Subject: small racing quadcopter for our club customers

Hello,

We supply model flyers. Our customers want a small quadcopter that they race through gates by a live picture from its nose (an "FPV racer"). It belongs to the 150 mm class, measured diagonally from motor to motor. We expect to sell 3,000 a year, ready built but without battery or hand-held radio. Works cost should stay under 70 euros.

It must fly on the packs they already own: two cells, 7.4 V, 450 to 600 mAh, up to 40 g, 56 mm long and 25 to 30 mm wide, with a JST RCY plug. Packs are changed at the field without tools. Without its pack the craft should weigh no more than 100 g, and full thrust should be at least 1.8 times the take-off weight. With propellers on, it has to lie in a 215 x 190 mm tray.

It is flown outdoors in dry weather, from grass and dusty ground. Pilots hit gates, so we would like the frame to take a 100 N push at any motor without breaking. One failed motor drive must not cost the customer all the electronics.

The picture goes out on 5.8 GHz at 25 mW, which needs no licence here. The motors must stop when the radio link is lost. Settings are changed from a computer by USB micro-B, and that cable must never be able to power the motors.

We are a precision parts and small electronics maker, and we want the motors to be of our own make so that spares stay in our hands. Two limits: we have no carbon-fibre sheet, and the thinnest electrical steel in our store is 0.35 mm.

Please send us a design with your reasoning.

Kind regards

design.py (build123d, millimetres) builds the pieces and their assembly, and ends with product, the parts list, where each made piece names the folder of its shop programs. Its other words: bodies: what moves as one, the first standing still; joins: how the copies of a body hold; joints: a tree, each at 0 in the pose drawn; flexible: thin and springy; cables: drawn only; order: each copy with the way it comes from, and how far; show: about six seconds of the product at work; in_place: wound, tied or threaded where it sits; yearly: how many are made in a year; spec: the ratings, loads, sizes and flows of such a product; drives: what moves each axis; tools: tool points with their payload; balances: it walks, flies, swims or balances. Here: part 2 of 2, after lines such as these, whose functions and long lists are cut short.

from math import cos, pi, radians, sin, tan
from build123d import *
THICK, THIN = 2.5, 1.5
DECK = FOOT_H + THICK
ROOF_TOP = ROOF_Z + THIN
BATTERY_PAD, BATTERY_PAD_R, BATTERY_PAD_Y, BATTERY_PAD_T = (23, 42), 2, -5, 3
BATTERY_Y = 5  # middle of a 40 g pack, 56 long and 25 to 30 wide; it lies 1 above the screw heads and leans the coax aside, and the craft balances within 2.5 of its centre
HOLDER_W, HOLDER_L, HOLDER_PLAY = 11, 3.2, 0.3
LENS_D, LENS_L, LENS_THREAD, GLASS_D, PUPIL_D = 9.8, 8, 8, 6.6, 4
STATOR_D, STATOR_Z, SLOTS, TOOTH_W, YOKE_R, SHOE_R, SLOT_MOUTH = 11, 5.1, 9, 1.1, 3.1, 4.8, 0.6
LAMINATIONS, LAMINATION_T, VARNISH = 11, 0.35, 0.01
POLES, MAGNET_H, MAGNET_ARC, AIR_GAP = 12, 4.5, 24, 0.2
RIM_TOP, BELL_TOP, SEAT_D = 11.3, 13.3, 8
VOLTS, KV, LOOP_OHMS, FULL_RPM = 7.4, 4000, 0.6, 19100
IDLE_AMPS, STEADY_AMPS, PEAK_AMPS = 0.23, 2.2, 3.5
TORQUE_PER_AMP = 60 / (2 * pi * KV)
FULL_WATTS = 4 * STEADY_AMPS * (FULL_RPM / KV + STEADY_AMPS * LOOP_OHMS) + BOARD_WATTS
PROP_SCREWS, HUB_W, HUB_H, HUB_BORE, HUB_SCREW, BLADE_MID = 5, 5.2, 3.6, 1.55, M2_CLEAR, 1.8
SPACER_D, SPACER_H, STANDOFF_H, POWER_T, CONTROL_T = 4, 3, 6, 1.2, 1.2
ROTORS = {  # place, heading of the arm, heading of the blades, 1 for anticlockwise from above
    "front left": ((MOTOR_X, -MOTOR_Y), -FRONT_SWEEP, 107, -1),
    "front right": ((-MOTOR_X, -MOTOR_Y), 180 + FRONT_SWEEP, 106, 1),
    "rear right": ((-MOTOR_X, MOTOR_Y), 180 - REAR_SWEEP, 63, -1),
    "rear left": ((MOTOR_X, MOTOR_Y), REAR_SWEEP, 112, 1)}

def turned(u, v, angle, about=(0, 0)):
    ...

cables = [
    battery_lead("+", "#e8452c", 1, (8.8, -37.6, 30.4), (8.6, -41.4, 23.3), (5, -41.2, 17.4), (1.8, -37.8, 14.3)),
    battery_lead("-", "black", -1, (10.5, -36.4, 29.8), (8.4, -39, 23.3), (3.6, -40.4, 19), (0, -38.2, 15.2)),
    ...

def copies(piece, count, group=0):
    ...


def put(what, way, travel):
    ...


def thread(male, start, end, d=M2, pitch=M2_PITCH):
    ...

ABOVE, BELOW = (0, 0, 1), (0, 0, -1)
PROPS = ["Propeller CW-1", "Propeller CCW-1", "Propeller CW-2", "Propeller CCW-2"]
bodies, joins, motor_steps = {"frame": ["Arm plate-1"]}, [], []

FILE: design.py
for i, (name, (at, heading, blades, hand)) in enumerate(ROTORS.items()):
    n = i + 1
    sheets, magnets, outers, inners = copies("Lamination", LAMINATIONS, i), copies("Magnet", POLES, i), copies("Bearing outer ring", 2, i), copies("Bearing inner ring", 2, i)
    bodies[f"{name} rotor"] = [f"Bell-{n}", f"Flux ring-{n}", f"Shaft-{n}", f"Shim-{n}", f"Clip-{n}", PROPS[i], *magnets, *inners, *copies("Propeller screw", 2, i)]
    joins += [[a, b, "glue"] for a, b in zip(sheets, sheets[1:])]  # their bonding varnish is baked on the keyed mandrel
    joins += [[f"Motor base-{n}", s, "glue"] for s in sheets] + [[f"Flux ring-{n}", m, "glue"] for m in magnets]
    joins += [[f"Motor base-{n}", o, "press"] for o in outers]  # a light press with retaining compound, against a shoulder
    joins += [[f"Shaft-{n}", r, "press"] for r in inners]  # a push fit between collar and shim
    joins += [[f"Stator coat-{n}", sheets[-1], "glue"], [f"Winding-{n}", f"Stator coat-{n}", "tie"]]  # fused on as powder; wound, then varnished
    joins += [[f"Sleeve-{n}", f"Speed controller-{n}", "crimp"]]  # shrunk on by heat
    joins += [[f"Shaft-{n}", f"Bell-{n}", "press"], [f"Flux ring-{n}", f"Bell-{n}", "glue"], [f"Clip-{n}", f"Shaft-{n}", "snap"], [f"Lead sleeve-{n}", f"Motor base-{n}", "glue"],
              [f"Label-{n}", f"Sleeve-{n}", "glue"], [f"Sleeve-{n}", f"Mounting tape-{n}", "glue"], [f"Foot-{n}", "Arm plate-1", "glue"]]
    inboard = (*turned(-1, 0, heading), 0)
    motor_steps += [
        # The shaft stands with its collar on a hollow anvil while the bell is pressed on. The finished rotor is balanced with a dab of compound under the magnets
        {"group": f"rotor {n}", "steps": [{"put": [f"Shaft-{n}"]}, put(f"Bell-{n}", ABOVE, 10), put(f"Flux ring-{n}", BELOW, 15), put(magnets, BELOW, 15)]},
        # The stator is stacked, coated and wound on its mandrel, and goes on the base as one part, with its notch toward the leads' port.
        {"group": f"stator {n}", "steps": [
            {"put": sheets[:1]}, *[put(s, ABOVE, 8) for s in sheets[1:]], {"put": [f"Stator coat-{n}"], "in_place": "poured"}, {"put": [f"Winding-{n}"], "in_place": "wound"}]},
        {"group": f"motor {n}", "steps": [
            {"put": [f"Motor base-{n}"]}, put([outers[0], inners[0]], BELOW, 5), put([outers[1], inners[1]], ABOVE, 5), put(f"@stator {n}", ABOVE, 8), put(f"Lead sleeve-{n}", BELOW, 5),
            put(f"@rotor {n}", ABOVE, 15), put(f"Shim-{n}", BELOW, 5), put(f"Clip-{n}", (*turned(-1, 0, blades), 0), 10)]},
        # All six wires are soldered to the bare board on the bench; only then is the sleeve slid on over the feed wires and shrunk.
        {"group": f"drive {n}", "steps": [
            {"put": [f"@motor {n}"]}, put(f"Speed controller-{n}", ABOVE, 10), put(f"Sleeve-{n}", inboard, 30), put(f"Label-{n}", ABOVE, 5), put(f"Mounting tape-{n}", BELOW, 5)]},
        put(f"@drive {n}", ABOVE, 15), put(copies("Motor screw", 4, i), BELOW, 8)]
joins += [[t, "Arm plate-1", "glue"] for t in copies("Mounting tape", 6)] + [
    ["Video transmitter-1", "Mounting tape-5", "glue"], ["Receiver-1", "Mounting tape-6", "glue"], ["Antenna coax-1", "Video transmitter-1", "solder"],
    ["Receiver socket-1", "Flight controller-1", "solder"], ["USB socket-1", "Flight controller-1", "solder"], ["Radio socket-1", "Flight controller-1", "solder"],
    ["Link socket-1", "Flight controller-1", "solder"], ["Link header-1", "Power board-1", "solder"], ["Radio plug-1", "Radio socket-1", "press"],
    ["Lead tie-1", "Power board-1", "tie"], ["Aerial tie-1", "Arm plate-1", "tie"], ["Aerial tie-1", "Aerial tube-1", "tie"],
    ["Antenna grommet-1", "Top plate-1", "snap"], ["Antenna coax-1", "Antenna grommet-1", "press"],
    ["Camera-1", "Camera plate-1", "glue"], ["Battery pad-1", "Top plate-1", "glue"],
    ["Lens glass-1", "Lens-1", "crimp"],  # held by the barrel's rim, as the lens is sold
    ["Camera plate-1", "Arm plate-1", "glue"],  # a bead of silicone takes up the slot's play, and peels off for service
    ["Strap-1", "Top plate-1", "tie"]]  # looped under the plate and closed on itself by its hooks

CARBON = {"material": "phenolic laminate", "finish": "#2b2c2d plastic"}
BEARING = {"bought": "shielded ball bearing 681X-ZZ 1.5x4x2 ABEC 5", "material": "bearing steel 100Cr6", "finish": "steel"}
BOARD_CAMERA = "FPV board camera NTSC/PAL 5 V 0.4 W with M8 lens"
ANTENNA = "5.8 GHz sleeve dipole antenna on flexible RG178 coax"
TIE = {"bought": "miniature cable tie 1.8 x 71", "material": "PA6", "finish": "black plastic", "flexible": True}

product = {
    "name": "150 mm FPV racing quadcopter",
    "yearly": 3000,
    "pieces": {
        "Arm plate": {"folder": "arm_plate", **CARBON, "material": "FR4"},  # glass-epoxy, for a push at a motor
        "Belly plate": {"folder": "belly_plate", **CARBON},
        "Top plate": {"folder": "top_plate", **CARBON},
        "Camera plate": {"folder": "camera_plate", **CARBON},
        "Post": {"folder": "post", "material": "aluminium 6061-T6", "finish": "aluminium"},
        "Foot": {"folder": "foot", "material": "foam", "finish": "black foam"},
        "Battery pad": {"folder": "battery_pad", "material": "rubber EPDM", "finish": "black rubber"},
        "Mounting tape": {"folder": "mounting_tape", "material": "foam", "finish": "dark grey foam"},
        "Label": {"folder": "label", "material": "PET", "finish": "#f2e23a plastic"},
        "Motor base": {"folder": "motor_base", "material": "aluminium 6061-T6", "finish": "black anodised"},
        "Lamination": {"folder": "lamination", "material": "electrical steel M270-35A", "finish": "steel"},
        "Bell": {"folder": "bell", "material": "aluminium 6061-T6", "finish": "black anodised"},
        "Flux ring": {"folder": "flux_ring", "material": "free-cutting steel 11SMnPb30", "finish": "blackened steel"},
        "Shaft": {"folder": "shaft", "material": "stainless steel 420", "finish": "stainless steel"},
        "Propeller CW": {"folder": "propeller_cw", "material": "PA6", "finish": "#ff9a2e plastic"},
        "Propeller CCW": {"folder": "propeller_ccw", "material": "PA6", "finish": "#ff9a2e plastic"},
        "Speed controller": {"folder": "speed_controller", "material": "FR4", "finish": "black plastic"},
        "Power board": {"folder": "power_board", "material": "FR4", "finish": "black plastic"},
        "Flight controller": {"folder": "flight_controller", "material": "FR4", "finish": "black plastic"},
        "Winding": {"bought": "enamelled copper wire 0.22, three-phase motor winding 4000 rpm/V 7.4 V 3.5 A", "material": "copper", "finish": "copper", "grams": 0.5},
        "Stator coat": {"bought": "insulating epoxy resin, class F, coated 0.1 thick", "material": "epoxy resin", "finish": "green resin"},
        "Magnet": {"bought": "neodymium arc magnet N48SH 2.7 x 4.5 x 0.8", "finish": "nickel", "grams": 0.067},
        "Bearing outer ring": {**BEARING, "grams": 0.09},
        "Bearing inner ring": {**BEARING, "grams": 0.03},
        "Shim": {"bought": "brass shim washer 1.55 x 2.2, graded 0.1 to 0.3", "material": "brass C260", "finish": "brass"},
        "Clip": {"bought": "E-clip for a 1.2 groove", "material": "spring steel", "finish": "blackened steel", "flexible": True},
        "Motor screw": {"bought": "button head socket screw M2x5 with locking patch", "material": "bolt steel 23MnB4", "finish": "blackened steel", "threads": [thread(True, 0, -5)]},
        "Post screw": {"bought": "ISO4762 M2x6 with locking patch", "finish": "blackened steel"},
        "Nose screw": {"bought": "ISO4762 M2x8 with locking patch", "finish": "blackened steel"},
        "Stack screw": {"bought": "ISO4762 M2x12 with locking patch", "finish": "blackened steel"},
        "Propeller screw": {"bought": "button head socket screw M2x6 with locking patch", "material": "bolt steel 23MnB4", "finish": "blackened steel", "threads": [thread(True, 0, -6)]},
        "Board screw": {"bought": "button head socket screw M2x4 with locking patch", "material": "bolt steel 23MnB4", "finish": "blackened steel", "threads": [thread(True, 0, -4)]},
        "Spacer": {"bought": "nylon spacer 4 x 2.2 x 3", "material": "PA6", "finish": "black plastic"},
        "Standoff": {"bought": "aluminium hexagon standoff M2 x 6, tapped through", "material": "aluminium 6061-T6", "finish": "black anodised", "threads": [thread(False, 0, STANDOFF_H)]},
        "Sleeve": {"bought": "clear heat-shrink tube 12 mm", "material": "PET", "finish": "clear", "flexible": True},
        "Lead sleeve": {"bought": "black heat-shrink tube 2.4 mm", "material": "PVC", "finish": "black plastic", "flexible": True},
        "Strap": {"bought": "hook-and-loop battery strap 9 x 150", "material": "fabric", "finish": "#aeb8c4 fabric", "inside": "black fabric", "grams": 0.9},
        "Receiver socket": {"bought": "JST SH socket BM10B-SRSS-TB", "material": "PA6", "finish": "#f1eee2 plastic", "grams": 0.2},
        "USB socket": {"bought": "USB micro-B socket with through-hole legs", "material": "stainless steel 304", "finish": "nickel", "grams": 0.2},
        "Radio socket": {"bought": "JST SH socket SM03B-SRSS-TB", "material": "PA6", "finish": "#f1eee2 plastic", "grams": 0.07},
        "Radio plug": {"bought": "JST SH plug SHR-03V-S", "material": "PA6", "finish": "#f1eee2 plastic", "grams": 0.04},
        "Link header": {"bought": "pin header 2 x 4, 1.27 pitch", "material": "PA6", "finish": "black plastic", "grams": 0.1},
        "Link socket": {"bought": "header socket 2 x 4, 1.27 pitch", "material": "PA6", "finish": "black plastic", "grams": 0.13},
        "Lead tie": TIE,
        "Aerial tie": TIE,
        "Aerial tube": {"bought": "aerial guide tube 2 x 1", "material": "HDPE", "finish": "black plastic"},
        "Antenna grommet": {"bought": "slit rubber grommet, bore 1.7, for a 3 mm hole in 1.5 mm", "material": "rubber", "finish": "black rubber"},
        "Camera": {"bought": BOARD_CAMERA, "material": "ABS", "finish": "black plastic", "grams": 1.4, "threads": [thread(False, 0.3, HOLDER_L, LENS_THREAD, 0.5)]},
        "Lens": {"bought": BOARD_CAMERA, "material": "ABS", "finish": "black plastic", "grams": 0.8, "threads": [thread(True, HOLDER_L, 0.8, LENS_THREAD, 0.5)]},
        "Lens glass": {"bought": BOARD_CAMERA, "material": "glass", "finish": "#3a3768 plastic", "grams": 0.1},
        "Video transmitter": {"bought": "5.8 GHz video transmitter module 25 mW, 5 V 1.5 W", "finish": "nickel", "grams": 2.5},
        "Receiver": {"bought": "2.4 GHz 8-channel PPM receiver module 5 V 0.15 W", "finish": "dark green plastic", "grams": 1},
        "Antenna coax": {"bought": ANTENNA, "material": "PTFE", "finish": "black plastic", "grams": 0.35, "flexible": True},
        "Antenna sleeve": {"bought": ANTENNA, "material": "brass C260", "finish": "#ee5560 plastic", "grams": 0.5},
        "Antenna tip": {"bought": ANTENNA, "material": "copper", "finish": "#dcdcdc plastic", "grams": 0.02},
        "Battery plug": {"bought": "JST RCY battery plug, 2 pins", "material": "PA6", "finish": "#e8302a plastic", "grams": 0.5},
    },
    "bodies": bodies,
    "joins": joins,
    "joints": [{"name": name, "type": "hinge", "on": "frame", "moves": f"{name} rotor", "at": [*at, DECK + STATOR_Z], "axis": [0, 0, hand]} for name, (at, _, _, hand) in ROTORS.items()],
    "drives": [{"joint": name, "by": [f"Winding-{i + 1}", f"Flux ring-{i + 1}"], "rated": round(TORQUE_PER_AMP * (STEADY_AMPS - IDLE_AMPS), 4),
                "peak": round(TORQUE_PER_AMP * (PEAK_AMPS - IDLE_AMPS), 4), "speed": FULL_RPM * 6, "brake": False} for i, name in enumerate(ROTORS)],
    "tools": [{"on": "Battery pad-1", "at": [0, BATTERY_Y, ROOF_TOP + BATTERY_PAD_T], "payload_kg": 0.04}],
    "balances": True,
    "cables": cables,
    "order": [
        {"put": ["Arm plate-1"]},
        *motor_steps,
        put("Belly plate-1", BELOW, 10),
        put(copies("Post", 6), ABOVE, 10),
        put(copies("Nose screw", 2) + copies("Post screw", 4), BELOW, 10),
        put(copies("Stack screw", 4), BELOW, 15),
        put(copies("Spacer", 4), ABOVE, 10),
        {"group": "power", "steps": [{"put": ["Power board-1"]}, put("Link header-1", ABOVE, 5), {"put": ["Lead tie-1"], "in_place": "tied"}]},
        put("@power", ABOVE, 15),  # the arms' wires are soldered to it from above while it still lies open
        put(copies("Standoff", 4), ABOVE, 10),
        {"group": "controller", "steps": [
            {"put": ["Flight controller-1"]}, put("Receiver socket-1", ABOVE, 5), put(["USB socket-1", "Link socket-1", "Radio socket-1"], BELOW, 5), put("Radio plug-1", (-1, 0, 0), 5)]},
        put("@controller", ABOVE, 10),
        put(copies("Board screw", 4), ABOVE, 8),
        put(["Mounting tape-5", "Mounting tape-6"], ABOVE, 20),
        put(["Video transmitter-1", "Receiver-1"], ABOVE, 20),
        put("Aerial tube-1", (0, 1, 0), 40),
        {"put": ["Aerial tie-1"], "in_place": "tied"},
        {"group": "camera", "steps": [{"put": ["Camera plate-1"]}, put("Camera-1", (0, 1, 0), 6), put(["Lens-1", "Lens glass-1"], (0, -1, 0), 6)]},
        put("@camera", ABOVE, 20),
        put(["Antenna coax-1", "Antenna sleeve-1", "Antenna tip-1"], (-1, 0, 0), 15),
        {"put": ["Top plate-1"], "path": [[0, 0, THIN + 0.2], [0, -5, 0], [0, 0, 32]]},  # it takes the coax into its keyhole, then drops over the camera plate's tab
        put("Antenna grommet-1", (0, 1, 0), 5),
        put(copies("Post screw", 10)[4:], ABOVE, 10),
        put("Battery pad-1", ABOVE, 5),
        put("Battery plug-1", ABOVE, 10),  # its lead is soldered and tied to the power board first, and the plug passes up through the top plate's left window
        {"put": ["Strap-1"], "in_place": "threaded"},
        put(copies("Foot", 4), BELOW, 10),
        put(PROPS, ABOVE, 10),
        put(copies("Propeller screw", 8), ABOVE, 10),
    ],
    "show": [
        {"move": {name: turns * 360 for name, turns in zip(ROTORS, stage)}, "seconds": 1.2, "steady": True}
        for stage in ((1, 1, 1, 1), (3, 3, 3, 3), (5, 4, 4, 5), (6, 5, 6, 7), (8, 6, 8, 8))],
    "spec": {"grams": 97, "volts": VOLTS, "watts": round(FULL_WATTS), "loads": [{"on": prop, "newtons": 1.3, "way": [0, 0, 1], "at": [*at, DECK + BELL_TOP + HUB_H]} for prop, (at, *_) in zip(PROPS, ROTORS.values())]},
}
